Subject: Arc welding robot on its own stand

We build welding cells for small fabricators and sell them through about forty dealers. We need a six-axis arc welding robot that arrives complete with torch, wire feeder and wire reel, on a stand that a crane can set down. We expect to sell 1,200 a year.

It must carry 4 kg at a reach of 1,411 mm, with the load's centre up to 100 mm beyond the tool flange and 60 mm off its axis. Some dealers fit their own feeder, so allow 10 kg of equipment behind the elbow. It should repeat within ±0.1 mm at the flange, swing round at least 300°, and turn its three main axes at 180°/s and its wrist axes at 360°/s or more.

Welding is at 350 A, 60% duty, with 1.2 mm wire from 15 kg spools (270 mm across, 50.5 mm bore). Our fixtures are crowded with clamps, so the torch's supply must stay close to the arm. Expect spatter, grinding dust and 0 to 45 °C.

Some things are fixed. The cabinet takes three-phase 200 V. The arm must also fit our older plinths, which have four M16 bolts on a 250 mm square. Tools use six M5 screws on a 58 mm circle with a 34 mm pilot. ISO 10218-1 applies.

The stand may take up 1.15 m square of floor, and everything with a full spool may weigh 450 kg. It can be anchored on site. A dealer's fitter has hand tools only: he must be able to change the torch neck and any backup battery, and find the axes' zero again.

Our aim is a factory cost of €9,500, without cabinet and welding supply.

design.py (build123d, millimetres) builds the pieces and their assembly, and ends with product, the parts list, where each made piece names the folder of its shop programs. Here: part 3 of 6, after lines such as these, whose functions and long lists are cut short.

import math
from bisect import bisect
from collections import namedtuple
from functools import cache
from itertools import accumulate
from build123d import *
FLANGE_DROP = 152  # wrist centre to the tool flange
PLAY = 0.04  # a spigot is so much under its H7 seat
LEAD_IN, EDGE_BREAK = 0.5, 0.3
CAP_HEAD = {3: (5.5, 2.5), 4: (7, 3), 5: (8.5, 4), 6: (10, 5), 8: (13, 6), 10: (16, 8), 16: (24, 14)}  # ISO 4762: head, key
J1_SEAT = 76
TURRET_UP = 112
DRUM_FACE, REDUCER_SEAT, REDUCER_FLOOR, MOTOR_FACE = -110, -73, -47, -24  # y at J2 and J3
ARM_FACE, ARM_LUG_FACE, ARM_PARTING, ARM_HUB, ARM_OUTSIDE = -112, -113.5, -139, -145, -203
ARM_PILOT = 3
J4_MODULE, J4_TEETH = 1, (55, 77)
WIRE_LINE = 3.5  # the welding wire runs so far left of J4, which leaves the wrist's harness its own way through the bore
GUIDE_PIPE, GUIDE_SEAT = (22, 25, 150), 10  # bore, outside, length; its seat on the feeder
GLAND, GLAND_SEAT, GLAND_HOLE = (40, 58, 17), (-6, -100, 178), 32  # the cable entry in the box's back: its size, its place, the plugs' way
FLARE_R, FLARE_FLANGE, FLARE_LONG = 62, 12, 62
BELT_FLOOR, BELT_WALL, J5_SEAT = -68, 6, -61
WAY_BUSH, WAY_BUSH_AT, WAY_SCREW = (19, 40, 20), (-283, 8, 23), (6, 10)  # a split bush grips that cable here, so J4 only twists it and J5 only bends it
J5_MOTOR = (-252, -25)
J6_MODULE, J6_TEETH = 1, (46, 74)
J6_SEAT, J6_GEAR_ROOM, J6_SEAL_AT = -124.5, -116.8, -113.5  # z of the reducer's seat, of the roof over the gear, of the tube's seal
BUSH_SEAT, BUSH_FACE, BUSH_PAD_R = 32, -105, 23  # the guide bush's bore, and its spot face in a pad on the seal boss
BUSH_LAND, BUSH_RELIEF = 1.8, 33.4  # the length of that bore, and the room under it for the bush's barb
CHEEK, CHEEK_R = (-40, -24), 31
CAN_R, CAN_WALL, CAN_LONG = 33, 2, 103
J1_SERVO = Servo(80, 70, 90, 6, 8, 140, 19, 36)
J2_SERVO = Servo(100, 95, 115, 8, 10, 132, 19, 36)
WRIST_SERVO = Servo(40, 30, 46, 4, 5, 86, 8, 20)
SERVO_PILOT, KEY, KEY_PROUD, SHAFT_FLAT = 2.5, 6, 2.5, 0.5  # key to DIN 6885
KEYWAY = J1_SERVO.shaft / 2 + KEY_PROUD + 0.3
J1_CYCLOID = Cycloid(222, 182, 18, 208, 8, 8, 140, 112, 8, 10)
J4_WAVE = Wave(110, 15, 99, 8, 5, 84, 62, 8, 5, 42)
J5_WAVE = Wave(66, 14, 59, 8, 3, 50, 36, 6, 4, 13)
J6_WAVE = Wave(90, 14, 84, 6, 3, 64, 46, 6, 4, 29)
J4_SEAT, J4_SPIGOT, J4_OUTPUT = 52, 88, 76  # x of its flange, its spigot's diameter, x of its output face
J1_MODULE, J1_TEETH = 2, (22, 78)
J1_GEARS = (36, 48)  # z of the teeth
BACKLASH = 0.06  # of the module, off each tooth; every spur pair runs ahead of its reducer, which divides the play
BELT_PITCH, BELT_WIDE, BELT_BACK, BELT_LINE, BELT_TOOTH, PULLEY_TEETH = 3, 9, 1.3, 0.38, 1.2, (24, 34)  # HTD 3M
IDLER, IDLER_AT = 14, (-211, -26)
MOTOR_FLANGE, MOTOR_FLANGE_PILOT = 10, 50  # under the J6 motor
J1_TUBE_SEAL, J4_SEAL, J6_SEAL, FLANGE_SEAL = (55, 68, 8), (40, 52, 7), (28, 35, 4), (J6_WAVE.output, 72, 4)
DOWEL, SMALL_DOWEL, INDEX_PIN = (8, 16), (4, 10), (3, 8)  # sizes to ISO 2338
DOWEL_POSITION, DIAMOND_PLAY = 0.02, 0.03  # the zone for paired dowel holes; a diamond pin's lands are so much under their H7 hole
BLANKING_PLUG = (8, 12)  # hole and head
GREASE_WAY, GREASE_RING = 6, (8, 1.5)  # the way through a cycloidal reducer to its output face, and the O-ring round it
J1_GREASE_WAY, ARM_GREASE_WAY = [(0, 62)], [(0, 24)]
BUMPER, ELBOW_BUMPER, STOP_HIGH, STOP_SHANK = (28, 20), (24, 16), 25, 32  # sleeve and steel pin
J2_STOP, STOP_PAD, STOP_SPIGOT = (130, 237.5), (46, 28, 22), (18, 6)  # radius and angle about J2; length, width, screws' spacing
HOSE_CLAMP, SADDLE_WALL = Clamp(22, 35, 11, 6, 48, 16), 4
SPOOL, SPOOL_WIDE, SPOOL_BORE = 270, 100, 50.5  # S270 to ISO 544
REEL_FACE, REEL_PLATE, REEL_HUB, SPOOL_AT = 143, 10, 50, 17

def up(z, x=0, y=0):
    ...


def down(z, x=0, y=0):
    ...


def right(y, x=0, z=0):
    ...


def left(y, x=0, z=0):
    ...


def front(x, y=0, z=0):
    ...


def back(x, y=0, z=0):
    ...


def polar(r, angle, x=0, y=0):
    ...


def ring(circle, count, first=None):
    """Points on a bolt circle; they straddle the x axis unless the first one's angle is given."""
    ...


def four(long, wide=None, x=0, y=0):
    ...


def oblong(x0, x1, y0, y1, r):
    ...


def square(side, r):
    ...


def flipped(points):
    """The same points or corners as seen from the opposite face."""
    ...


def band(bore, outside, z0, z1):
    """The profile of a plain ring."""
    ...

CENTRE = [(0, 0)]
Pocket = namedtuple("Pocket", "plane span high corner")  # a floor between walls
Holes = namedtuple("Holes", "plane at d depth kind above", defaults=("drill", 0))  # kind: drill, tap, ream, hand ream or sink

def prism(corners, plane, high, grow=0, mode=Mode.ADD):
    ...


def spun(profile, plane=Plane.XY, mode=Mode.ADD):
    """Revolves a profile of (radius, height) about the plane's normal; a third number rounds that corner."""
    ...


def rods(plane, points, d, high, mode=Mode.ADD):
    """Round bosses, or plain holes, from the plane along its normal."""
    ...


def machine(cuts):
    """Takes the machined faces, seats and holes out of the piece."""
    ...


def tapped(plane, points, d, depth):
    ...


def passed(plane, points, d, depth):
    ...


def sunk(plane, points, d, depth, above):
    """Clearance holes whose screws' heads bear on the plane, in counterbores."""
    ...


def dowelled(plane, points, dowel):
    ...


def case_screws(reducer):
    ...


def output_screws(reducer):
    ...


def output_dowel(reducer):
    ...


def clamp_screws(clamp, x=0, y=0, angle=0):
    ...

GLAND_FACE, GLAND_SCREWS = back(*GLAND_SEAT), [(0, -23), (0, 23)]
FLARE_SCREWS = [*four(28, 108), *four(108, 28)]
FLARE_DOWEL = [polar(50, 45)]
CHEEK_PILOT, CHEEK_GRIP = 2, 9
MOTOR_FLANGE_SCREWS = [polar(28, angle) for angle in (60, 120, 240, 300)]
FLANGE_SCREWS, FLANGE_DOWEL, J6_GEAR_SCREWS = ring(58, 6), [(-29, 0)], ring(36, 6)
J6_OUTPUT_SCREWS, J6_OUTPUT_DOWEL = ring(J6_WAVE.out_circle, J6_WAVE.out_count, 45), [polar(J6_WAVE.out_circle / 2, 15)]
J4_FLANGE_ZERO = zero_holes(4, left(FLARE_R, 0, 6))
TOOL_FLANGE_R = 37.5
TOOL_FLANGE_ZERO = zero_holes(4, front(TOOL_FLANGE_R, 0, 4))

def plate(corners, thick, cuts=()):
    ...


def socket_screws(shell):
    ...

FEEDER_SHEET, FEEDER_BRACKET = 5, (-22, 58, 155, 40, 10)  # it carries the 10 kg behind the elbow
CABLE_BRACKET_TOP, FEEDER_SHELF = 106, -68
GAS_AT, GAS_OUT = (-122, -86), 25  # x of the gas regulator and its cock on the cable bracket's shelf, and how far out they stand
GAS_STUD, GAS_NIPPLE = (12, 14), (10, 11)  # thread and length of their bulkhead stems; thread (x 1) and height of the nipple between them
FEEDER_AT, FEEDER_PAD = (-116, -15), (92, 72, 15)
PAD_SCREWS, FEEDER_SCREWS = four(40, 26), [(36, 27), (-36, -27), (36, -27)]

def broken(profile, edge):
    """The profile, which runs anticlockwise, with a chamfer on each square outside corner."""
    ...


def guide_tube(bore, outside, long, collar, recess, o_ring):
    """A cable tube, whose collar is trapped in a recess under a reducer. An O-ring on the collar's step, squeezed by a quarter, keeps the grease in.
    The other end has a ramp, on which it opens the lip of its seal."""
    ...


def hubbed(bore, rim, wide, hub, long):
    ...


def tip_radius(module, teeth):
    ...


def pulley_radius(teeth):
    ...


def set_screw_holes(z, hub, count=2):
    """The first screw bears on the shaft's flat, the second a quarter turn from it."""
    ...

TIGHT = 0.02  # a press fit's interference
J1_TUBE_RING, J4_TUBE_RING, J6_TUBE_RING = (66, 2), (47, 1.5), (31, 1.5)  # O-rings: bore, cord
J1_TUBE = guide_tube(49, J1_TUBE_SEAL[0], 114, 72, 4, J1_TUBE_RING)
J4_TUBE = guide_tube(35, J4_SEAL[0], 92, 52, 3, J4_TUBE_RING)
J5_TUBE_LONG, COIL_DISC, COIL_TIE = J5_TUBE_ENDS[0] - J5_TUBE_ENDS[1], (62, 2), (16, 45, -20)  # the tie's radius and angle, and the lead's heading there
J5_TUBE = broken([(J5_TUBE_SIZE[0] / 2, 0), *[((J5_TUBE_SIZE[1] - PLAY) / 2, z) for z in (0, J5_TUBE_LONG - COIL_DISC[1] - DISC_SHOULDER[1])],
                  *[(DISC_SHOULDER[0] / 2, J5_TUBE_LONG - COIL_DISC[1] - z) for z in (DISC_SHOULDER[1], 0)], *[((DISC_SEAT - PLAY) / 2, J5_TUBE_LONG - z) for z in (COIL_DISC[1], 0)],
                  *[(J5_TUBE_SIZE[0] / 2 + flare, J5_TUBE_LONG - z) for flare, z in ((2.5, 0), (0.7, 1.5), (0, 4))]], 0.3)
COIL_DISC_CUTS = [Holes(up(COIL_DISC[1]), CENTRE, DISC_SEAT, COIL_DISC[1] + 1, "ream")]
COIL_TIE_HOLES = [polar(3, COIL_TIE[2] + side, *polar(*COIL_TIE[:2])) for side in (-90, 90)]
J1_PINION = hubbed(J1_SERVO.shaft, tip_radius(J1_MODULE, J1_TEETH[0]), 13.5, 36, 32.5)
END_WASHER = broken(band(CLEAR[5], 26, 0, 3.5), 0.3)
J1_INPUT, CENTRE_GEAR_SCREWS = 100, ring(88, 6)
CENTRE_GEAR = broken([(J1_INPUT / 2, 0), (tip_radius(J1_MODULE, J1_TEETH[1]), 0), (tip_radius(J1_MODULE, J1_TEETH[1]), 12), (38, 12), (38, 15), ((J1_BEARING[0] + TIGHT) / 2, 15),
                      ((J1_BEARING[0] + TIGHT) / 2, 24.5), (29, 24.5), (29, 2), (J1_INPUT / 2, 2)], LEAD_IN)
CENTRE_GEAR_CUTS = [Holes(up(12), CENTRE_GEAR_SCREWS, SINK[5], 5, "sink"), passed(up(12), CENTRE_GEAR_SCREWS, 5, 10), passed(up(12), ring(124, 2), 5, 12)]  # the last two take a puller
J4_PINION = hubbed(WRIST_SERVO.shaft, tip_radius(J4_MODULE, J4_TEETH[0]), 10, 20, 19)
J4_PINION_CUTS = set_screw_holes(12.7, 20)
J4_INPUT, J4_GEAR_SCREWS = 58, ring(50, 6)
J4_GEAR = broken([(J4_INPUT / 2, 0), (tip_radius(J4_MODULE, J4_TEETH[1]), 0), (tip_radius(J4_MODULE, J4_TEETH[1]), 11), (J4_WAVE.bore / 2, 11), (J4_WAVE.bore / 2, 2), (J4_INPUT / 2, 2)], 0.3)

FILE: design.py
J4_GEAR_CUTS = [passed(up(11), J4_GEAR_SCREWS, 3, 9)]
J4_FLANGE = broken([(J4_WAVE.output / 2, 0), (FLARE_R, 0), (FLARE_R, 12), (40 - PLAY / 2, 12), (40 - PLAY / 2, 15), (18, 15), (18, 5), (26, 5), (26, 2), (J4_WAVE.output / 2, 2)], LEAD_IN)
J4_FLANGE_CUTS = [*sunk(up(9), output_screws(J4_WAVE), 5, 7, 6), tapped(up(12), FLARE_SCREWS, 6, 14), dowelled(up(12), FLARE_DOWEL, SMALL_DOWEL),
                  dowelled(down(2), output_dowel(J4_WAVE), SMALL_DOWEL)]
PULLEY_R, PULLEY_FACE = [pulley_radius(teeth) for teeth in PULLEY_TEETH], (2, 11.6)
J5_INPUT = 18
MOTOR_PULLEY = broken([(4, 0), (PULLEY_R[0] + 2, 0), (PULLEY_R[0] + 2, PULLEY_FACE[0]), *[(PULLEY_R[0], z) for z in PULLEY_FACE], (8, PULLEY_FACE[1]), (8, 17), (4, 17)], 0.3)
MOTOR_PULLEY_CUTS = set_screw_holes(14.2, 16, 1)
J5_PULLEY = broken([(J5_INPUT / 2, 0), (PULLEY_R[1] + 2, 0), (PULLEY_R[1] + 2, PULLEY_FACE[0]), *[(PULLEY_R[1], z) for z in PULLEY_FACE], (J5_INPUT / 2, PULLEY_FACE[1])], 0.3)
J6_PINION = hubbed(WRIST_SERVO.shaft, tip_radius(J6_MODULE, J6_TEETH[0]), 7, 20, 19)
J6_PINION_LOW, J6_SET_SCREW = -13, 9  # its place under the motor flange's seat; its set screw, which a key reaches between teeth and flange
J6_PINION_CUTS = set_screw_holes(J6_SET_SCREW, 20)
J6_INPUT, J6_GEAR_WIDE = 42, 6
J6_GEAR = broken([(J6_INPUT / 2, 0), *[(tip_radius(J6_MODULE, J6_TEETH[1]), z) for z in (0, J6_GEAR_WIDE)], (J6_WAVE.bore / 2, J6_GEAR_WIDE), (J6_WAVE.bore / 2, 1.5), (J6_INPUT / 2, 1.5)], 0.3)
J6_GEAR_CUTS = [passed(up(J6_GEAR_WIDE), J6_GEAR_SCREWS, 3, J6_GEAR_WIDE - 1.5)]
GUIDE_BORE, GUIDE_LONG, GUIDE_COLLAR = 24, 40, (36, 2.5)
CABLE_GUIDE = guide_tube(GUIDE_BORE, J6_SEAL[0], GUIDE_LONG, *GUIDE_COLLAR, J6_TUBE_RING)  # the torch cable's way through J6
BUSH_SKIRT = (29, 4)  # bore and length; the tube's end turns inside it, 1.5 under the bell mouth
BUSH_BARB, BUSH_NECK = (BUSH_SEAT - 0.3, BUSH_SEAT + 0.8, 1.5), (BUSH_SEAT + 4 * TIGHT, 2)  # the barb's nose, crest and ramp; diameter and width of the neck behind it
GUIDE_BUSH = broken([(BUSH_SKIRT[0] / 2, -BUSH_SKIRT[1]), (BUSH_BARB[0] / 2, -BUSH_SKIRT[1]), *[(BUSH_BARB[1] / 2, z) for z in (BUSH_BARB[2] - BUSH_SKIRT[1], 0)],
                     (18, 0), (18, 2.5), (14, 2.5), (12.5, 1.8), (11.5, 0.6), (11.5, 0), (BUSH_SKIRT[0] / 2, 0)], 0.3)
GUIDE_PIPE_CUTS = [passed(left(GUIDE_PIPE[1] / 2, 0, GUIDE_SEAT / 2), CENTRE, 3, 2)]
# The wrist's outside and the torch
FLANGE_THICK, FLANGE_PILOT, FLANGE_SCREW_SEAT = 8, (34, 2.5), down(4.3)
TOOL_FLANGE = broken([(FLANGE_PILOT[0] / 2, 0), (TOOL_FLANGE_R, 0), (TOOL_FLANGE_R, FLANGE_THICK + 2), (J6_WAVE.output / 2, FLANGE_THICK + 2), (J6_WAVE.output / 2, FLANGE_THICK),
                      (GUIDE_COLLAR[0] / 2, FLANGE_THICK), (GUIDE_COLLAR[0] / 2, FLANGE_THICK - GUIDE_COLLAR[1]), (GUIDE_BORE / 2 + 1, FLANGE_THICK - GUIDE_COLLAR[1]),
                      (GUIDE_BORE / 2 + 1, FLANGE_PILOT[1]), (FLANGE_PILOT[0] / 2, FLANGE_PILOT[1])], LEAD_IN)
TOOL_FLANGE_CUTS = [tapped(down(0), FLANGE_SCREWS, 5, FLANGE_THICK + 2), Holes(down(0), FLANGE_DOWEL, SMALL_DOWEL[0], FLANGE_THICK + 1, "ream"),
                    Holes(down(0), J6_OUTPUT_DOWEL, 3, FLANGE_THICK / 2), dowelled(up(FLANGE_THICK), flipped(J6_OUTPUT_DOWEL), SMALL_DOWEL), *sunk(FLANGE_SCREW_SEAT, J6_OUTPUT_SCREWS, 4, 4, 5)]
CAN_LID = (2 * CAN_R - 2.4, 3)  # a disc, bonded into the tube's end
MOTOR_CAN = broken([(CAN_R - CAN_WALL, 0), (CAN_R, 0), (CAN_R, CAN_LONG), *[(CAN_LID[0] / 2, CAN_LONG - z) for z in (0, CAN_LID[1])], (CAN_R - CAN_WALL, CAN_LONG - CAN_LID[1])], 0.3)
CAN_SCREWS = [Plane((*polar(CAN_R, a), MOTOR_FLANGE / 2), z_dir=polar(1, a)) for a in (90, 180, 270)]
CAN_INLET, CAN_GROMMET = Plane((*polar(CAN_R, -25), 87), z_dir=polar(1, -25)), (5, 9)  # the grommet's bore and hole
MOTOR_CAN_CUTS = [*[passed(plane, CENTRE, 3, CAN_WALL) for plane in CAN_SCREWS], Holes(CAN_INLET, CENTRE, CAN_GROMMET[1], CAN_WALL + 2)]
J6_MOTOR_FLANGE = broken([(WRIST_SERVO.pilot / 2, -2), *[((MOTOR_FLANGE_PILOT - PLAY) / 2, z) for z in (-2, 0)], *[(CAN_R - CAN_WALL - PLAY, z) for z in (0, MOTOR_FLANGE)],
                          (WRIST_SERVO.pilot / 2, MOTOR_FLANGE)], LEAD_IN)
J6_MOTOR_FLANGE_CUTS = [tapped(up(MOTOR_FLANGE), ring(WRIST_SERVO.circle, 4), 4, 6.2), passed(up(MOTOR_FLANGE), MOTOR_FLANGE_SCREWS, 3, MOTOR_FLANGE),
                        *[tapped(plane.offset(-CAN_WALL), CENTRE, 3, 5) for plane in CAN_SCREWS]]
MOUNT_LONG, MOUNT_GRIP, SENSOR_STUB, SENSOR_NOSE, FINE_PITCH = 38, 13, 27, 27, 1.5
SENSOR_DOWEL = [(20, 0)]
SENSOR_SCREWS, SENSOR_SCREW_SEAT = ring(40, 3), down(24)  # their live heads lie deep in the mount
TORCH_MOUNT = broken([(SENSOR_STUB / 2, -2), *[(FLANGE_PILOT[0] / 2 - PLAY, z) for z in (-2, 0)], (38, 0), (38, 12), (36, 23), (26, 32), (26, MOUNT_LONG), (SENSOR_STUB / 2, MOUNT_LONG)], LEAD_IN)
TORCH_MOUNT_CUTS = [*sunk(up(MOUNT_GRIP), FLANGE_SCREWS, 5, MOUNT_GRIP, 27), *sunk(SENSOR_SCREW_SEAT, SENSOR_SCREWS, 4, 14, 27),
                    dowelled(down(0), FLANGE_DOWEL, SMALL_DOWEL), dowelled(up(MOUNT_LONG), SENSOR_DOWEL, SMALL_DOWEL)]
NECK, NECK_WALL, NECK_FROM, NECK_LEGS, NECK_BEND, NECK_ANGLE = 14, 2.5, 72, (55, 48), 70, 35
NECK_SLEEVE = 18
NECK_THREAD, COLLAR_AT, NECK_PILOT = 10, 92, 20  # M10 x 1
NECK_RING, NECK_GROOVE = (17.6, 1.5), (76, 2)  # the O-ring that keeps the gas in; start and width of its groove

INDEX_AT, INDEX_PLAY = back(-NECK_PILOT / 2, 0, 88), 0.01  # a pin through collar and tube sits in the sensor's slot, so a neck goes in one way only
NECK_COLLAR = broken([(NECK / 2 - TIGHT, NECK_FROM), *[((NECK_PILOT - PLAY) / 2, z) for z in (NECK_FROM, COLLAR_AT)], (12.5, COLLAR_AT), (12.5, COLLAR_AT + 5), (NECK / 2 - TIGHT, COLLAR_AT + 5)], 0.3)
NECK_COLLAR_CUTS = [Holes(INDEX_AT, CENTRE, INDEX_PIN[0], 6, "ream")]
NECK_CUTS = [Holes(INDEX_AT.offset((NECK - NECK_PILOT) / 2), CENTRE, INDEX_PIN[0], NECK_WALL + 1, "ream")]
NUT, NUT_LONG, NUT_TIGHT = 31, 18, 0.1  # the cover turns the nut by that interference, also when warm
NECK_NUT = broken([(SENSOR_NOSE / 2, 0), *[((NUT + NUT_TIGHT) / 2, z) for z in (0, NUT_LONG)], (10.5, NUT_LONG), (10.5, 15), ((SENSOR_NOSE - FINE_PITCH) / 2, 15),
                   ((SENSOR_NOSE - FINE_PITCH) / 2, 12.5), (SENSOR_NOSE / 2, 12.3)], 0.3)
NUT_COVER = broken([(NUT / 2, -1.5), (18.5, -1.5), (18.5, 18), (15, 23), (NECK_SLEEVE / 2 + 0.25, 23), (NECK_SLEEVE / 2 + 0.25, NUT_LONG), (NUT / 2, NUT_LONG)], LEAD_IN)
LINER, LINER_TAB = (1.6, 4), 2
HOLDER_THREAD, NOZZLE_THREAD, NOZZLE_SEAT = 12, 18, (4, 6, 20)  # both x 1; shoulder of the holder, of the insulator, end of the threads
HOLDER_NOSE, HOLDER_LONG, HOLDER_FLATS = 10.6, 38, (9, 7)  # the nose passes the insulator's thread; spanner size and length of its flats
TIP_HOLDER = broken([(2.5, -10), (NECK_THREAD / 2, -10), (NECK_THREAD / 2, 0), (NECK / 2 - 0.1, 0), (NECK / 2 - 0.1, NOZZLE_SEAT[0]), (HOLDER_THREAD / 2, NOZZLE_SEAT[0]),
                     (HOLDER_THREAD / 2, NOZZLE_SEAT[2]), (HOLDER_NOSE / 2, NOZZLE_SEAT[2]), (HOLDER_NOSE / 2, HOLDER_LONG), (2.5, HOLDER_LONG)], 0.3)[2:-2]
TIP_HOLDER += [(2.5, HOLDER_LONG), (2.5, -10)]
RELIEF, TIP_THREAD = (1.6, 2), 9  # a thread's relief: so much under it, so wide
GAS_BORE = (6, 38.5)  # room for the gas round the liner
GAS_ROWS = (23.5, 27)  # two holes in each, crossed, which leaves 50 mm2 for the current
GAS_HOLES = [Holes(Plane((*polar(HOLDER_NOSE / 2, 90 * k), GAS_ROWS[k % 2]), z_dir=polar(1, 90 * k)), CENTRE, 2, 3.5, above=2) for k in range(4)]
HOLDER_CUTS = [Pocket(up(HOLDER_LONG - HOLDER_FLATS[1], way * (HOLDER_FLATS[0] / 2 + 4)), (-4, 4, -8, 8), HOLDER_FLATS[1], 3) for way in (1, -1)]
NOZZLE_INSULATOR = broken([(HOLDER_THREAD / 2, NOZZLE_SEAT[0]), (10.5, NOZZLE_SEAT[0]), (10.5, NOZZLE_SEAT[1]), (NOZZLE_THREAD / 2, NOZZLE_SEAT[1]),
                           (NOZZLE_THREAD / 2, NOZZLE_SEAT[2]), (HOLDER_THREAD / 2, NOZZLE_SEAT[2])], 0.3)
NOZZLE_LONG, DIFFUSER_SEAT = 72, 24.5
NOZZLE = broken([(NOZZLE_THREAD / 2, NOZZLE_SEAT[1]), (10.5, NOZZLE_SEAT[1]), (10.5, 50), (9.2, NOZZLE_LONG), (7.5, NOZZLE_LONG), (7.5, 44), (8, 40), (8, DIFFUSER_SEAT + 0.5),
                 ((NOZZLE_THREAD - 1) / 2, DIFFUSER_SEAT), ((NOZZLE_THREAD - 1) / 2, NOZZLE_SEAT[2] + 2.2), (NOZZLE_THREAD / 2, NOZZLE_SEAT[2] + 2)], 0.3)


def turned(profile, cuts=()):
    with BuildPart() as piece:
        spun(profile)
        machine(cuts)
    return piece.part


def spur_gear(profile, module, teeth, cuts=()):
    """Turns the blank and cuts involute teeth of 20 degrees into its rim; a tooth lies on +x."""
    pitch, pressure = module * teeth / 2, math.radians(20)
    base, root, past = pitch * math.cos(pressure), pitch - 1.25 * module, pitch + 1.1 * module
    start = max(base, root)
    flank = []
    for r in (start, pitch, past):
        roll = math.acos(base / r)
        flank.append((r, math.degrees((math.pi / 2 - BACKLASH) / teeth + math.tan(pressure) - pressure - math.tan(roll) + roll)))
    one, other = [polar(r, a) for r, a in flank], [polar(r, 360 / teeth - a) for r, a in flank]
    floor = [polar(root, flank[0][1]), polar(root, 360 / teeth - flank[0][1])] if start > root else []
    spun(profile)
    with BuildSketch(up(-1)) as gap:
        with BuildLine():
            ThreePointArc(*one)
            ThreePointArc(*other)
            Line(one[-1], other[-1])
            Polyline(one[0], *floor, other[0])
        make_face()
    extrude([Rot(0, 0, 360 * k / teeth) * gap.sketch.face() for k in range(teeth)], 16, dir=(0, 0, 1), mode=Mode.SUBTRACT)
    machine(cuts)


def key_block(plane, reach, wide, long, mode=Mode.ADD):
    """A key or keyway toward +x."""
    with BuildSketch(plane) as sketch:
        Rectangle(reach, wide, align=(Align.MIN, Align.CENTER))
    extrude(sketch.sketch, long, mode=mode)


def belt_grooves(r, teeth):
    with BuildSketch(up(PULLEY_FACE[0])) as grooves:
        with PolarLocations(r - BELT_TOOTH + 2, teeth):
            SlotOverall(4, 2)  # round-bottomed
    extrude(grooves.sketch, PULLEY_FACE[1] - PULLEY_FACE[0], mode=Mode.SUBTRACT)


def make_j1_cable_tube():
    return turned(J1_TUBE)


def make_j4_cable_tube():
    return turned(J4_TUBE)


def make_j5_cable_tube():
    return turned(J5_TUBE)


def make_coil_disc():
    d, thick = COIL_DISC
    return turned(band(0, d, 0, thick), [*COIL_DISC_CUTS, Holes(up(thick), COIL_TIE_HOLES, 3, thick + 1)])


def make_j1_pinion():
    with BuildPart() as pinion:
        spur_gear(J1_PINION, J1_MODULE, J1_TEETH[0])
        key_block(Plane.XY, KEYWAY, KEY, J1_SERVO.shaft_long, Mode.SUBTRACT)
    return pinion.part


def make_end_washer():
    return turned(END_WASHER)


def make_centre_gear():
    with BuildPart() as gear:
        spur_gear(CENTRE_GEAR, J1_MODULE, J1_TEETH[1], CENTRE_GEAR_CUTS)
    return gear.part


def make_j4_pinion():
    with BuildPart() as pinion:
        spur_gear(J4_PINION, J4_MODULE, J4_TEETH[0], J4_PINION_CUTS)
    return pinion.part


def make_j4_gear():
    with BuildPart() as gear:
        spur_gear(J4_GEAR, J4_MODULE, J4_TEETH[1], J4_GEAR_CUTS)
    return gear.part


def make_j6_pinion():
    with BuildPart() as pinion:
        spur_gear(J6_PINION, J6_MODULE, J6_TEETH[0], J6_PINION_CUTS)
    return pinion.part


def make_j6_gear():
    with BuildPart() as gear:
        spur_gear(J6_GEAR, J6_MODULE, J6_TEETH[1], J6_GEAR_CUTS)
    return gear.part


def make_j6_motor_flange():
    return turned(J6_MOTOR_FLANGE, J6_MOTOR_FLANGE_CUTS)


def make_j4_flange():
    return turned(J4_FLANGE, J4_FLANGE_CUTS + J4_FLANGE_ZERO)


def make_motor_pulley():
    with BuildPart() as pulley:
        spun(MOTOR_PULLEY)
        belt_grooves(PULLEY_R[0], PULLEY_TEETH[0])
        machine(MOTOR_PULLEY_CUTS)
    return pulley.part


def make_j5_pulley():
    with BuildPart() as pulley:
        spun(J5_PULLEY)
        belt_grooves(PULLEY_R[1], PULLEY_TEETH[1])
    return pulley.part


def make_cable_guide():
    return turned(CABLE_GUIDE)


def make_guide_bush():
    """It is pressed into the housing until its barb snaps out under the bore. Its bell mouth keeps the torch cable off the turning steel tube."""
    with BuildPart() as bush:
        spun(GUIDE_BUSH)
        spun(band(BUSH_NECK[0], BUSH_RELIEF, -BUSH_NECK[1], 0), mode=Mode.SUBTRACT)
    return bush.part


def make_guide_pipe():
    """It stands still in J4's bore, with the torch cable inside it and the wrist's harness outside, so that neither rubs on the other."""
    bore, outside, long = GUIDE_PIPE
    return turned(band(bore, outside, 0, long), GUIDE_PIPE_CUTS)


def make_tool_flange():
    return turned(TOOL_FLANGE, TOOL_FLANGE_CUTS + TOOL_FLANGE_ZERO)


def make_motor_can():
    return turned(MOTOR_CAN, MOTOR_CAN_CUTS)


def make_can_lid():
    return turned(band(0, CAN_LID[0] - 0.2, 0, CAN_LID[1]))


def make_torch_mount():
    """Insulates the torch from the flange."""
    return turned(TORCH_MOUNT, TORCH_MOUNT_CUTS)


def neck_end():
    """The plane of the neck's lower end, in the torch's frame."""
    x, z = polar(NECK_BEND, NECK_ANGLE, -NECK_BEND, NECK_FROM + NECK_LEGS[0])
    return Plane((x, 0, z), x_dir=(0, 1, 0), z_dir=Vector(0, 0, 1).rotate(Axis.Y, -NECK_ANGLE)).offset(NECK_LEGS[1])


def along_neck(bore, outside, start, past=0):
    """A tube on the neck's centre line, which runs so far past the neck's end."""
    with BuildLine(Plane.XZ) as path:
        leg = Line((0, start), (0, NECK_FROM + NECK_LEGS[0]))
        bend = TangentArc(leg @ 1, polar(NECK_BEND, NECK_ANGLE, -NECK_BEND, NECK_FROM + NECK_LEGS[0]), tangent=(0, 1))
        PolarLine(bend @ 1, NECK_LEGS[1] + past, 90 + NECK_ANGLE)
    with BuildSketch(up(start)) as sketch:
        Circle(outside / 2)
        Circle(bore / 2, mode=Mode.SUBTRACT)
    sweep(sketch.sketch, path=path.line)


def make_torch_neck():
    with BuildPart() as neck:
        along_neck(NECK - 2 * NECK_WALL, NECK, NECK_FROM)
        rods(neck_end(), CENTRE, NECK_THREAD, -12, Mode.SUBTRACT)
        machine(NECK_CUTS)
    return neck.part


def make_neck_collar():
    with BuildPart() as collar:
        spun(NECK_COLLAR)
        spun(band(NECK_RING[0], NECK_PILOT, NECK_GROOVE[0], sum(NECK_GROOVE)), mode=Mode.SUBTRACT)
        machine(NECK_COLLAR_CUTS)
    return collar.part


def make_neck_nut():
    return turned(NECK_NUT)


def make_nut_cover():
    """Insulates the live nut, and is the grip by which a hand tightens it."""
    return turned(NUT_COVER)


def thread_relief(d, z):
    spun(band(d - RELIEF[0], d + 1, z, z + RELIEF[1]), mode=Mode.SUBTRACT)


def make_tip_holder():
    with BuildPart() as holder:
        spun(TIP_HOLDER)
        thread_relief(NECK_THREAD, -RELIEF[1])
        thread_relief(HOLDER_THREAD, NOZZLE_SEAT[0])
        rods(up(HOLDER_LONG), CENTRE, 6, -TIP_THREAD, Mode.SUBTRACT)  # M6 contact tip
        rods(up(-10), CENTRE, *GAS_BORE, Mode.SUBTRACT)
        machine(GAS_HOLES + HOLDER_CUTS)
    return holder.part


def make_nozzle():
    return turned(NOZZLE)


# ================================================================ bought parts
def hexagon(plane, across, high, mode=Mode.ADD):
    with BuildSketch(plane) as sketch:
        RegularPolygon(across / 2, 6, major_radius=False)
    extrude(sketch.sketch, high, mode=mode)


def shank(d, long):
    lead = min(0.12 * d, 0.6)
    return [(0, -long), (d / 2 - lead, -long), (d / 2, lead - long), (d / 2, 0)]


@cache
def make_cap_screw(d, long):
    head, key = CAP_HEAD[d]
    with BuildPart() as screw:
        spun([*shank(d, long), (head / 2, 0), (head / 2, 0.9 * d), (head / 2 - 0.09 * d, d), (0, d)])
        hexagon(up(d), key, -0.55 * d, Mode.SUBTRACT)
    return screw.part


@cache
def make_set_screw(d, long):
    with BuildPart() as screw:
        spun([*shank(d, long), (0, 0)])
        hexagon(Plane.XY, d / 2, -0.39 * long, Mode.SUBTRACT)
    return screw.part


@cache
def make_dowel(d, long):
    return turned(broken(band(0, d, 0, long), d / 10))


def make_diamond_pin(d, long):
    """Its round half, below the origin, is pressed in. The other bears on two lands only, so that it clocks a piece which a pilot centres."""
    land, tight, slip = d / 4, (d + TIGHT) / 2, (d - DIAMOND_PLAY) / 2
    with BuildPart() as pin:
        spun([(0, -long / 2), (0.4 * d, -long / 2), (tight, d / 10 - long / 2), (tight, 0), (slip, 0), (slip, long / 2 - d / 10), (0.4 * d, long / 2), (0, long / 2)])
        for way in (1, -1):
            with BuildSketch():
                Polygon(*[(way * x, way * y) for x, y in ((land / 2, d / 2), (0.4 * d, 0), (land / 2, -d / 2), (d, -d / 2), (d, d / 2))], align=None)
            extrude(amount=long, mode=Mode.SUBTRACT)
    return pin.part


def make_ring(bore, outside, wide):
    return turned(band(bore, outside, 0, wide))


def make_inner_ring(bore, outside, wide):
    """With its row of balls or rollers."""
    r, land, row = bore / 2, (0.7 * bore + 0.3 * outside) / 2, (0.2 * bore + 0.8 * outside) / 2 - 0.05
    return turned(broken([(r, 0), (land, 0), (land, 0.25 * wide), (row, 0.25 * wide), (row, 0.75 * wide), (land, 0.75 * wide), (land, wide), (r, wide)], 0.3))


def make_outer_ring(bore, outside, wide):
    r, land, race, low, high = outside / 2, (0.3 * bore + 0.7 * outside) / 2, (0.2 * bore + 0.8 * outside) / 2, 0.25 * wide - 0.05, 0.75 * wide + 0.05
    return turned([(land, 0), (r - 0.3, 0), (r, 0.3), (r, wide - 0.3), (r - 0.3, wide), (land, wide), (land, high), (race, high), (race, low), (land, low)])


def make_lip_seal(bore, outside, wide):
    r, rim, web = bore / 2, outside / 2 + 0.05, wide / 4
    return turned([(r + 0.5, 0), (rim, 0), (rim, wide), (rim - web, wide), (rim - web, web), (r + 0.5 + web, web), (r + web, 0.8 * wide), (r, 0.7 * wide)])


def make_o_ring(bore, cord):
    with BuildPart() as seal:
        Torus((bore + cord) / 2, cord / 2)
    return seal.part


def make_locknut(d, high=None):
    flats, high, corner, bevel = 0.75 * d, high or d / 2, 0.87 * d, 0.095 * d
    with BuildPart() as nut:
        hexagon(Plane.XY, 2 * flats, high)
        spun([(d / 2, 0), (flats, 0), (corner, bevel), (corner, high - bevel), (flats, high), (d / 2, high)], mode=Mode.INTERSECT)
    return nut.part


def rotor_profile(servo, gap=0):
    """Inside the motor: journal, magnets, brake disc and code disc."""
    r, long = servo.shaft / 2 + 2 + gap, servo.long
    profile = [(0, -4), (r, -4)]
    for wide, z0, z1 in ((0.22, 0.14, 0.54), (0.33, 0.66, 0.69), (0.26, 0.88, 0.9)):
        profile += [(r, z0 * long - gap), (wide * servo.face + gap, z0 * long - gap), (wide * servo.face + gap, z1 * long + gap), (r, z1 * long + gap)]
    return profile[:-1] + [(0, profile[-1][1])]


def servo_sockets(servo):
    """The mouths of the power and encoder sockets."""
    side = servo.face / 2
    if servo == WRIST_SERVO:
        return [up(32, -8, side + 12), up(32, 9, side + 7)]
    return [left(side + 12, 0, z) for z in (0.4 * servo.long, servo.long - 14)]


SERVO_LEAD = up(32, 0, WRIST_SERVO.face / 2 + 4.3)


@cache
def make_servo(servo, built_in=False):
    """Flange at z = 0, then stator, brake and encoder cap. A motor that is built in has flying leads (J5) or plain sockets (J6), one in the open has sealed sockets."""
    side, long = servo.face / 2, servo.long
    with BuildPart() as case:
        with BuildSketch():
            Rectangle(servo.face, servo.face)
            Rectangle(*[servo.circle - CAP_HEAD[servo.screw][0] - 2] * 2, rotation=45, mode=Mode.INTERSECT)
        extrude(amount=0.78 * long)
        spun(band(1.7 * side, 3 * side, 0.6 * long, 0.6 * long + 1), mode=Mode.SUBTRACT)
        prism(square(servo.face, side / 8), Plane.XY, servo.flange)
        spun([(0, -SERVO_PILOT), ((servo.pilot - PLAY) / 2, -SERVO_PILOT), ((servo.pilot - PLAY) / 2, 1), (0.88 * side, 1), (0.88 * side, long, side / 4), (0, long)])
        if built_in:
            prism(oblong(-10.5, 10.5, -8, 4, 1), SERVO_LEAD, -12)
        elif servo == WRIST_SERVO:
            prism(oblong(-11, 11, -8, 4, 1), SERVO_LEAD, -12)
            for mouth, d in zip(servo_sockets(servo), (17, 12)):
                rods(mouth, CENTRE, d, -12)
        else:
            for mouth, d in zip(servo_sockets(servo), (24, 17)):
                rods(mouth, CENTRE, d, -22)
        spun(rotor_profile(servo, 0.05), mode=Mode.SUBTRACT)
        machine([passed(up(servo.flange), ring(servo.circle, 4), servo.screw, servo.flange)])
    return case.part


def shaft_end(servo, z0, z1, grow=-TIGHT, mode=Mode.ADD):
    """A motor's shaft with its key or flat toward +x, or the bore that takes it."""
    r = (servo.shaft + grow) / 2
    with BuildSketch(up(z0)) as sketch:
        Circle(r)
        if servo == WRIST_SERVO:
            with Locations((r - SHAFT_FLAT + TIGHT / 2, 0)):
                Rectangle(r, 2 * r, align=(Align.MIN, Align.CENTER), mode=Mode.SUBTRACT)
        else:
            Rectangle(r + KEY_PROUD, KEY + grow, align=(Align.MIN, Align.CENTER))
    extrude(sketch.sketch, z1 - z0, mode=mode)


SHAFT_CUTS, INPUT_SCREW_SEAT = [tapped(down(-J1_SERVO.shaft_long), CENTRE, 5, 16)], down(-73)


@cache
def make_rotor(servo):
    with BuildPart() as rotor:
        spun(rotor_profile(servo))
        shaft_end(servo, -servo.shaft_long, -4)
        machine([] if servo == WRIST_SERVO else SHAFT_CUTS)
    return rotor.part


O_RING, O_RING_GROOVE, MAIN_SEAL = 3, 2.4, 8
CYCLOID_REAR, CYCLOID_FRONT, CYCLOID_FACE = -24, 36, REDUCER_SEAT - ARM_FACE + ARM_PILOT  # along the axis from the flange's seat
J1_REAR, J1_FRONT, J1_FACE = -26, 30, TURRET_UP - J1_SEAT


def output_cuts(reducer, face, dowel):
    return [tapped(up(face), output_screws(reducer), reducer.out_screw, 2 * reducer.out_screw + 3), dowelled(up(face), output_dowel(reducer), dowel)]


def make_cycloid_case(reducer, rear, nose):
    r, spigot, rim = reducer.output / 2 + 0.05, (reducer.spigot - PLAY) / 2, reducer.outside / 2
    with BuildPart() as case:
        spun(broken([(r, rear), (spigot, rear), (spigot, 0), (rim, 0), (rim, reducer.flange), (spigot, reducer.flange), (spigot, nose),
                     (reducer.output / 2 + MAIN_SEAL, nose), (reducer.output / 2 + MAIN_SEAL, nose - MAIN_SEAL), (r, nose - MAIN_SEAL)], LEAD_IN))
        spun(band(reducer.spigot - 2 * O_RING_GROOVE, reducer.spigot, -10, -6), mode=Mode.SUBTRACT)
        machine([passed(up(reducer.flange), case_screws(reducer), reducer.screw, reducer.flange)])
    return case.part


def make_cycloid_carrier(reducer):
    r = (reducer.output - PLAY) / 2
    return turned(broken([(17, CYCLOID_REAR), (r, CYCLOID_REAR), (r, CYCLOID_FACE), (0, CYCLOID_FACE), (0, 32), (10, 32), (10, -7), (17, -7)], LEAD_IN),
                  [*output_cuts(reducer, CYCLOID_FACE, DOWEL), Holes(up(CYCLOID_FACE), ARM_GREASE_WAY, GREASE_WAY, CYCLOID_FACE - CYCLOID_REAR)])


def make_input_gear():
    """It comes with the reducer, bored for the motor's keyed shaft; z = 0 on the motor's flange."""
    with BuildPart() as gear:
        spun([(0, -79), (9, -79), (9, -41), (16, -41), (16, -4), (0, -4)])
        shaft_end(J2_SERVO, -J2_SERVO.shaft_long - 1, -4, 0, Mode.SUBTRACT)
        machine(sunk(INPUT_SCREW_SEAT, CENTRE, 5, 36, 6))
    return gear.part


def make_j1_carrier():
    r = (J1_CYCLOID.output - PLAY) / 2
    return turned(broken([(38.05, -28), (r, -28), (r, J1_FACE), (29, J1_FACE), (29, -10), (38.05, -10)], LEAD_IN),
                  [*output_cuts(J1_CYCLOID, J1_FACE, DOWEL), Holes(up(J1_FACE), flipped(J1_GREASE_WAY), GREASE_WAY, J1_FACE + 28)])


J1_INPUT_CUTS = [tapped(up(J1_GEARS[0] + 2), CENTRE_GEAR_SCREWS, 5, 9)]


def make_j1_input():
    rim = (J1_INPUT - PLAY) / 2
    return turned(broken([(29, 10.1), (38, 10.1), (38, 29), (rim, 29), (rim, J1_GEARS[0] + 2), (29, J1_GEARS[0] + 2)], LEAD_IN), J1_INPUT_CUTS)


J4_FACE, J5_FACE = J4_OUTPUT - J4_SEAT, CHEEK[0] + CHEEK_PILOT - J5_SEAT
J4_INPUT_CUTS = [tapped(down(-38), J4_GEAR_SCREWS, 3, 9)]


def make_j4_wave_case():
    spigot, rim, r = (J4_SPIGOT - PLAY) / 2, J4_WAVE.outside / 2, J4_WAVE.output / 2 + 0.05
    return turned(broken([(J4_INPUT / 2 + 0.05, -28), (spigot, -28), (spigot, 0), (rim, 0), (rim, J4_WAVE.flange), (r, J4_WAVE.flange), (r, 0.9), (J4_INPUT / 2 + 0.05, 0.9)], LEAD_IN),
                  [passed(up(J4_WAVE.flange), case_screws(J4_WAVE), J4_WAVE.screw, J4_WAVE.flange)])


def make_j4_wave_output():
    return turned(broken(band(J4_WAVE.bore, J4_WAVE.output - PLAY, 1, J4_FACE), LEAD_IN), output_cuts(J4_WAVE, J4_FACE, SMALL_DOWEL))


def make_j4_wave_generator():
    return turned(broken(band(J4_WAVE.bore, J4_INPUT - PLAY, -38, 0.9), LEAD_IN), J4_INPUT_CUTS)


def make_j5_wave_case():
    rim, r = (J5_WAVE.outside - PLAY) / 2, J5_WAVE.output / 2 + 0.05
    return turned(broken([(J5_INPUT / 2 + 0.06, 0), (rim, 0), (rim, J5_WAVE.flange), (r, J5_WAVE.flange), (r, 2), (J5_INPUT / 2 + 0.06, 2)], LEAD_IN),
                  [passed(up(J5_WAVE.flange), case_screws(J5_WAVE), J5_WAVE.screw, J5_WAVE.flange)])


def make_j5_wave_output():
    return turned(broken(band(J5_INPUT + 1, J5_WAVE.output - PLAY, 2.1, J5_FACE), LEAD_IN), output_cuts(J5_WAVE, J5_FACE, SMALL_DOWEL))


def make_j5_wave_generator():
    """The hollow shaft runs through to the output's face, where an anvil backs it while the pulley is pressed on."""
    return turned(broken(band(J5_WAVE.bore, J5_INPUT + 2 * TIGHT, -24.6, J5_FACE - 1), LEAD_IN))


J6_FACE, J6_NOSE = J6_SEAT + FLANGE_DROP - FLANGE_THICK, 17
J6_OUTPUT_CUTS = [tapped(up(J6_FACE), J6_OUTPUT_SCREWS, J6_WAVE.out_screw, 8), dowelled(up(J6_FACE), J6_OUTPUT_DOWEL, SMALL_DOWEL)]
J6_INPUT_CUTS = [tapped(down(-2.5), J6_GEAR_SCREWS, 3, 7)]


def make_j6_wave_case():
    rim, r, seal, floor = (J6_WAVE.outside - PLAY) / 2, J6_WAVE.output / 2 + 0.05, FLANGE_SEAL[1] / 2, J6_NOSE - FLANGE_SEAL[2]
    ramp = [(rim - 0.6, 0), (rim, 1.8)]  # for the O-ring
    return turned(broken([(J6_INPUT / 2 + 0.05, 0), *ramp, (rim, J6_WAVE.flange), (seal + 2, J6_WAVE.flange), (seal + 2, J6_NOSE), (seal, J6_NOSE), (seal, floor), (r, floor),
                          (r, 2), (J6_INPUT / 2 + 0.05, 2)], LEAD_IN), [passed(up(J6_WAVE.flange), case_screws(J6_WAVE), J6_WAVE.screw, J6_WAVE.flange)])


def make_j6_wave_output():
    r, hollow = (J6_WAVE.output - PLAY) / 2, J6_INPUT / 2 + 0.1
    return turned(broken([(hollow, 2.1), (r, 2.1), (r, J6_FACE), (J6_WAVE.bore / 2, J6_FACE), (J6_WAVE.bore / 2, 7.5), (hollow, 7.5)], LEAD_IN), J6_OUTPUT_CUTS)


def make_j6_wave_generator():
    return turned(broken(band(J6_WAVE.bore, J6_INPUT - PLAY, -2.5, 7.4), 0.3), J6_INPUT_CUTS)


def make_belt():
    # Its back only; the teeth mesh with the pulleys' grooves
    wheels = [(*J5_MOTOR, PULLEY_R[0]), (*IDLER_AT, -IDLER / 2 - BELT_BACK), (0, 0, PULLEY_R[1])]
    with BuildPart() as belt:
        prism(wheels, Plane.XY, BELT_WIDE, BELT_BACK)
        prism(wheels, Plane.XY, BELT_WIDE, mode=Mode.SUBTRACT)
    return belt.part


def make_idler_stud():
    with BuildPart() as stud:
        spun([*shank(5, 8), (5.5, 0), (5.5, 4.4), (4, 4.4), (4, 15.6), (5.5, 15.6), (5.5, 18), (0, 18)])
        hexagon(up(18), 4, -3, Mode.SUBTRACT)
    return stud.part


def make_bumper(sleeve, core):
    return turned([*shank(core + 2 * TIGHT, STOP_SHANK), (sleeve / 2, 0), (sleeve / 2, STOP_HIGH, 3), (0, STOP_HIGH)])


STOP_GRIP = 14


def make_stop_pad():
    """Two spigots of its steel core take the blow off the screws."""
    long, wide, spacing = STOP_PAD
    holes = [(-spacing / 2, 0), (spacing / 2, 0)]
    with BuildPart() as pad:
        plate(oblong(-long / 2, long / 2, -wide / 2, wide / 2, 4), STOP_HIGH)
        for x, y in holes:
            spun([*shank(STOP_SPIGOT[0] - PLAY, STOP_SPIGOT[1]), (0, 0)], up(0, x, y))
        machine(sunk(up(STOP_GRIP), holes, 10, STOP_GRIP + STOP_SPIGOT[1], STOP_HIGH))
    return pad.part


@cache
def make_clamp(clamp):
    # Two halves with a rubber lining, which the screws close on the cable, drawn as one block
    half = clamp.span / 2 + clamp.screw + 1
    with BuildPart() as block:
        plate(oblong(-half, half, -clamp.long / 2, clamp.long / 2, clamp.screw), clamp.high, [passed(up(clamp.high), clamp_screws(clamp), clamp.screw, clamp.high)])
        if clamp.centre > clamp.high:  # a saddle on a low foot, whose lid latches into the hose's ribs
            r = clamp.bore / 2 + SADDLE_WALL
            prism([(-r, 2, 2), (r, 2, 2), (0, clamp.centre, r)], right(clamp.long / 2), clamp.long)
        rods(left(-clamp.long, 0, clamp.centre), CENTRE, clamp.bore, 2 * clamp.long, Mode.SUBTRACT)
    return block.part


@cache
def make_tie_mount():
    """The screw at the origin, the tie's bridge beside it."""
    with BuildPart() as mount:
        plate(oblong(-5, 14, -5, 5, 2), 2, [passed(up(2), CENTRE, 4, 2)])
        prism(oblong(5, 14, 0, 5.5, 1), right(3), 6)
        prism(oblong(7, 12, 2, 3.8, 0.3), right(3), 6, mode=Mode.SUBTRACT)
    return mount.part

def make_grommet():
    return turned([(10, -14), (16.1, -14), (16.1, 0), (21, 0), (21, 4, 2), (10, 4, 2)])


GLAND_WAYS = {"Arm": ((-4, 6), 8.8), "Forearm": ((5, -7), 6.5)}  # place and bore for each harness


def make_cable_entry():
    # Two half frames, closed round two slit rubber inserts that seal and grip, drawn as one block
    wide, long, thick = GLAND
    with BuildPart() as frame:
        plate(oblong(-wide / 2, wide / 2, -long / 2, long / 2, 8), thick, [passed(up(thick), GLAND_SCREWS, 4, thick), *[Holes(up(thick), [at], d, thick) for at, d in GLAND_WAYS.values()]])
    return frame.part


def make_way_bush():
    """Slit along one side and hinged on the other; its set screw closes the slit."""
    bore, outside, long = WAY_BUSH
    with BuildPart() as bush:
        spun(broken(band(bore, outside, -long / 2, long / 2), 1.5))
        key_block(up(-long / 2).rotated((0, 0, 180)), outside, 2, long, Mode.SUBTRACT)
        key_block(up(-long / 2), outside / 2 - 1.5, 2, long, Mode.SUBTRACT)
    return bush.part


def make_blanking_plug():
    r, head = BLANKING_PLUG[0] / 2 + 0.1, BLANKING_PLUG[1] / 2
    return turned([(0, -4), (r - 0.5, -4), (r, -3), (r, 0), (head, 0), (head, 1.5, 1), (0, 1.5)])


def make_can_grommet():
    r, hole, inside = CAN_GROMMET[0] / 2, CAN_GROMMET[1] / 2 + 0.4, -CAN_WALL - 0.7
    return turned([(r, inside - 1.5), (hole + 1, inside - 1.5), (hole + 1.5, inside), (hole, inside), (hole, 0), (hole + 2, 0), (hole + 2, 2, 1), (r, 2, 1)])


def make_socket(shell):
    """Flange on z = 0, contacts' tails at z = -12."""
    r = shell / 2
    return turned([(0, -12), (r, -12), (r, 0), (r + 8, 0), (r + 8, 3), (r + 1, 3), (r + 1, 20), (0, 20)], [passed(up(3), socket_screws(shell), 3, 3)])


def make_plug(shell):
    r = shell / 2
    return turned([(r + 1, 9), (r + 5, 9), (r + 5, 30, 2), (r + 2, 30), (r + 2, 52), (12, 60), (12, 70), (0, 70), (0, 20), (r + 1, 20)])


POWER_PIN, PLUG_GRIP, PIN_SCREW = (12, 30), (16, 25), (6, 6)  # the torch cable's ends, and the set screws that clamp them


def make_torch_plug():
    """The pin goes into its socket along -z; wire and gas pass through it."""
    pin, grip = (POWER_PIN[0] - PLAY) / 2, PLUG_GRIP[0] / 2
    return turned(broken([(2.5, -POWER_PIN[1]), (pin, -POWER_PIN[1]), (pin, 0), (grip, 0), (grip, PLUG_GRIP[1]), (2.5, PLUG_GRIP[1])], LEAD_IN))


FEEDER_BASE, FEEDER_FOOT = FEEDER_SHELF + FEEDER_SHEET + FEEDER_PAD[2], 6
FEEDER_OUTLET, FEEDER_INLET = front(-58, WIRE_LINE), back(-184, WIRE_LINE)
FEEDER_STUD, FEEDER_GAS, FEEDER_SOCKET = up(46, -90, -12), right(-36, -90, 22), right(-36, -92, -24)
STUD_BOSS, LUG_WASHER, FEEDER_PIN_SCREW = 20, (8.4, 18, 2), up(13, -73, WIRE_LINE)  # washer to DIN 6796
PIPE_SCREW = up(GUIDE_PIPE[1] / 2, FEEDER_OUTLET.origin.X - GUIDE_SEAT / 2, WIRE_LINE)  # it keeps the guide pipe on the warm outlet
FEED_ROLL, FEED_ROLL_WIDE, FEED_ROLLS_AT, ROLL_DECK = 22, 14, -126, WIRE_LINE + 7
FEED_ROLLS, FEED_GEAR, FEED_PINION = four(23.5, 22.2, FEED_ROLLS_AT), (23, 18), (13, 10, -22.5)  # tip diameter, teeth, and the pinion's height
FEEDER_MOTOR, PRESSURE_KNOB = left(26, -120, 24), up(38, -146, -2)
GUARD, GUARD_DEEP, GUARD_SCREWS = (-156, -103, -34, -1, 6), 30, [(-140, -28), (-112, -28)]
FEED_AXLE, ARM_PIVOT, MOTOR_TIES, KNOB_STUD, STUD_LONG = 6, (-110, 32), ring(44, 2, 0), 5, 8
FEEDER_CUTS = [tapped(FEEDER_STUD, CENTRE, 8, 20), tapped(FEEDER_PIN_SCREW, CENTRE, PIN_SCREW[0], 9), tapped(PIPE_SCREW, CENTRE, 3, 7), Holes(FEEDER_OUTLET, CENTRE, POWER_PIN[0], POWER_PIN[1] + 1),
               tapped(FEEDER_MOTOR, MOTOR_TIES, 4, 11), tapped(right(ROLL_DECK), [*FEED_ROLLS[2:], ARM_PIVOT], FEED_AXLE, 11), tapped(right(ROLL_DECK), GUARD_SCREWS, 4, 11)]
PRESSURE_ARM_CUTS = [tapped(PRESSURE_KNOB, CENTRE, KNOB_STUD, 14)]


def make_feeder():
    """The case: foot, gearbox, the power block with its gas valve and sockets, and the inlet guide. The wire runs along x."""
    x, y = FEEDER_AT
    with BuildPart() as feeder:
        prism(oblong(x - 44, x + 44, y - 34, y + 34, 5), up(FEEDER_BASE), FEEDER_FOOT)
        prism([(x - 25, -42, 5), (x + 22, -42, 5), (x + 16, 28, 11), (x - 33, 28, 11), (x - 36, -8, 8)], right(FEEDER_MOTOR.origin.Y), FEEDER_MOTOR.origin.Y - ROLL_DECK)
        prism(oblong(x + 14, x + 39, FEEDER_BASE + 1, 39, 5), right(5), 31)
        prism(oblong(x + 14, x + 27, -30, 30, 2), right(ROLL_DECK), 8)
        spun([(0, 0), (GUIDE_PIPE[0] / 2 + 0.05, 0), (GUIDE_PIPE[0] / 2 + 0.05, -GUIDE_SEAT), (13, -GUIDE_SEAT), (13, -36), (0, -36)], FEEDER_OUTLET)
        spun([(0, 0), (7, 0), (7, -12), (9, -12), (9, -27), (3, -27), (1.5, -32), (0, -32)], FEEDER_INLET)
        hexagon(FEEDER_INLET.offset(-4), 17, -7)
        rods(FEEDER_STUD, CENTRE, STUD_BOSS, -9)
        rods(FEEDER_GAS, CENTRE, 11, -12)
        rods(FEEDER_SOCKET, CENTRE, 16, -12)
        machine([passed(up(FEEDER_BASE + FEEDER_FOOT, x, y), FEEDER_SCREWS, 6, FEEDER_FOOT), *FEEDER_CUTS, Holes(FEEDER_OUTLET, CENTRE, 2, 130)])
    return feeder.part


def make_feeder_motor():
    """A short DC motor on two tie screws, with the encoder under the cap on its end shield."""
    with BuildPart() as motor:
        spun([(0, 0), (27, 0), (27, 4), (34, 4, 2), (34, 35), (33, 35), (33, 36), (34, 36), (34, 46, 5), (17, 46), (17, 58, 3), (0, 58)])
        rods(up(46), MOTOR_TIES, 7, 3)
        rods(Plane.XY, MOTOR_TIES, 4, -STUD_LONG)
    return motor.part


def make_feed_rolls():
    """Four V-grooved rolls on toothed carriers: the pinion drives the lower two, and each of these the one above it."""
    r, groove, toothed = FEED_ROLL / 2, ROLL_DECK - WIRE_LINE, 3.5
    wheels = [(right(ROLL_DECK, *at), *FEED_GEAR) for at in FEED_ROLLS] + [(right(ROLL_DECK, FEED_ROLLS_AT, FEED_PINION[2]), *FEED_PINION[:2])]
    with BuildPart() as rolls:
        for plane, tip, teeth in wheels:
            with BuildSketch(plane):
                Circle(tip / 2)
                with PolarLocations(tip / 2, teeth):
                    Circle(0.9, mode=Mode.SUBTRACT)  # round tooth gaps
            extrude(amount=toothed)
        for plane, _, _ in wheels[:4]:
            spun([(0, toothed), (r - 1, toothed), (r, toothed + 1), (r, groove - 0.7), (r - 0.9, groove), (r, groove + 0.7), (r, 11), (5, 11), (5, FEED_ROLL_WIDE), (0, FEED_ROLL_WIDE)], plane)
        rods(right(ROLL_DECK), FEED_ROLLS[2:], FEED_AXLE, -STUD_LONG)
    return rolls.part


def make_pressure_arm():
    """It carries the two upper rolls."""
    top, face = PRESSURE_KNOB.origin.Z, ROLL_DECK - FEED_ROLL_WIDE
    with BuildPart() as arm:
        prism(oblong(*GUARD[:2], top - 12, top, 4), right(ROLL_DECK), FEED_ROLL_WIDE + 6)
        for x, z in FEED_ROLLS[:2]:
            prism([(x, z, 5), (x, top - 7, 6)], right(face), 5)
        rods(right(face), [*FEED_ROLLS[:2], ARM_PIVOT], FEED_AXLE, 8)
        rods(right(ROLL_DECK), [ARM_PIVOT], FEED_AXLE, -STUD_LONG)
        machine(PRESSURE_ARM_CUTS)
    return arm.part


def make_pressure_knob():
    with BuildPart() as knob:
        spun([(0, 0), (5, 0), (5, 10), (8, 10), (10, 34, 3), (0, 34)])
        rods(up(16), ring(21, 8), 4, 20, Mode.SUBTRACT)
        rods(Plane.XY, CENTRE, KNOB_STUD, -STUD_LONG)
    return knob.part


def make_roll_guard():
    with BuildPart() as guard:
        prism(oblong(*GUARD), right(-4), GUARD_DEEP)
        fillet(guard.faces().sort_by(Axis.Y)[0].edges(), 5)
        prism(oblong(*GUARD), right(-4), GUARD_DEEP - 3, -2, Mode.SUBTRACT)
        rods(right(ROLL_DECK), GUARD_SCREWS, 6, ROLL_DECK + GUARD_DEEP + 6)  # two captive screws in their posts
        rods(right(ROLL_DECK), GUARD_SCREWS, 4, -STUD_LONG)
    return guard.part


def make_terminal_boot():
    """A cap that is stretched over the terminal's boss, with a snout over the lug's barrel."""
    r, snout = STUD_BOSS / 2, right(0, 0, 6.5)
    with BuildPart() as boot:
        spun([(0, -6.5), (r + 3, -6.5), (r + 3, 17, 3), (0, 17)])
        rods(snout, CENTRE, 18, 30)
        rods(up(-6.5), CENTRE, STUD_BOSS - 1, 21, Mode.SUBTRACT)
        rods(snout, CENTRE, 14, 30, Mode.SUBTRACT)
    return boot.part


REGULATOR, REGULATOR_HIGH, COCK, COCK_HIGH = 38, 60, 26, 22
NIPPLE_ENDS = [GAS_AT[1] - GAS_AT[0] - COCK / 2 + deep for deep in (0, 7)]


def gas_stem():
    """A bulkhead stem with a push-in socket for a 6 mm hose."""
    d, long = GAS_STUD
    spun([(3, -long), *shank(d, long)[1:], (3, 0)])


def make_gas_regulator():
    """Body, spring bonnet and knob. It evens out the surge of shielding gas at each start of the arc."""
    r, outlet = REGULATOR / 2, front(0, 0, GAS_NIPPLE[1])
    with BuildPart() as regulator:
        spun([(0, 0), (r - 2, 0, 2), (r - 2, 21), (r, 21), (r, 28), (r - 3, 28), (r - 4, 38), (r - 1, 38), (r - 2, REGULATOR_HIGH, 4), (0, REGULATOR_HIGH)])
        rods(up(42), ring(REGULATOR, 10), 6, REGULATOR_HIGH, Mode.SUBTRACT)
        hexagon(outlet, 14, NIPPLE_ENDS[0])
        rods(outlet, CENTRE, GAS_NIPPLE[0], NIPPLE_ENDS[1])
        gas_stem()
        rods(Plane.XY, CENTRE, 5, GAS_NIPPLE[1] + 3, Mode.SUBTRACT)
        rods(outlet, CENTRE, 4, NIPPLE_ENDS[1], Mode.SUBTRACT)
    return regulator.part


def make_gas_cock():
    """An angle cock that a screwdriver shuts; its plug is drawn open and in one with the body."""
    inlet = front(-COCK / 2, 0, GAS_NIPPLE[1])
    with BuildPart() as cock:
        prism(square(COCK, 5), Plane.XY, COCK_HIGH)
        fillet(cock.edges().group_by(Axis.Z)[-1], 2)
        rods(up(COCK_HIGH), CENTRE, 14, 5)
        prism(oblong(-8, 8, -0.8, 0.8, 0.2), up(COCK_HIGH + 3), 2, mode=Mode.SUBTRACT)
        gas_stem()
        rods(inlet, CENTRE, GAS_NIPPLE[0], 8, Mode.SUBTRACT)
        rods(inlet, CENTRE, 4, COCK / 2, Mode.SUBTRACT)
        rods(Plane.XY, CENTRE, 5, GAS_NIPPLE[1] + 3, Mode.SUBTRACT)
    return cock.part


REEL_STUD, HUB_END, SPOOL_FLANGE, SPOOL_BARREL, COIL = 20, 135, 5, 160, 250


def make_reel_spindle():
    with BuildPart() as spindle:
        spun([*shank(16, REEL_STUD), (18, 0), (18, 8), (10, 8), (10, HUB_END), (0, HUB_END)])
        hexagon(up(HUB_END), 27, 8)
    return spindle.part


def make_reel_hub():
    return turned([(10.05, 8), (45, 8), (45, SPOOL_AT), (REEL_HUB / 2, SPOOL_AT), (REEL_HUB / 2, HUB_END), (10.05, HUB_END)])


def make_reel_nut():
    with BuildPart() as nut:
        spun(broken(band(REEL_HUB, 84, 0, 15), 1))
        rods(Plane.XY, ring(92, 8), 20, 15, Mode.SUBTRACT)
    return nut.part


def make_spool():
    bore, barrel, rim, t, wide = SPOOL_BORE / 2, SPOOL_BARREL / 2, SPOOL / 2, SPOOL_FLANGE, SPOOL_WIDE
    half = [(bore, 0), (bore + 3 * t, 0), (bore + 3 * t, 4 * t), (barrel - t, 4 * t), (barrel - t, 0), (rim, 0, 2), (rim, t, 2), (barrel, t)]
    return turned(half + [(r, wide - z, *corner) for r, z, *corner in reversed(half)])


SENSOR_SOCKET, SENSOR_PIN_SCREW = down(25), left(23.5, 0, 49)
SENSOR_CUTS = [tapped(down(MOUNT_LONG), SENSOR_SCREWS, 4, 9), dowelled(down(MOUNT_LONG), SENSOR_DOWEL, SMALL_DOWEL),
               Holes(SENSOR_PIN_SCREW, CENTRE, BLANKING_PLUG[1] + 1, 0, "sink", 2), Holes(SENSOR_PIN_SCREW, CENTRE, BLANKING_PLUG[0], 13)]  # the key's way to the swivel's screw
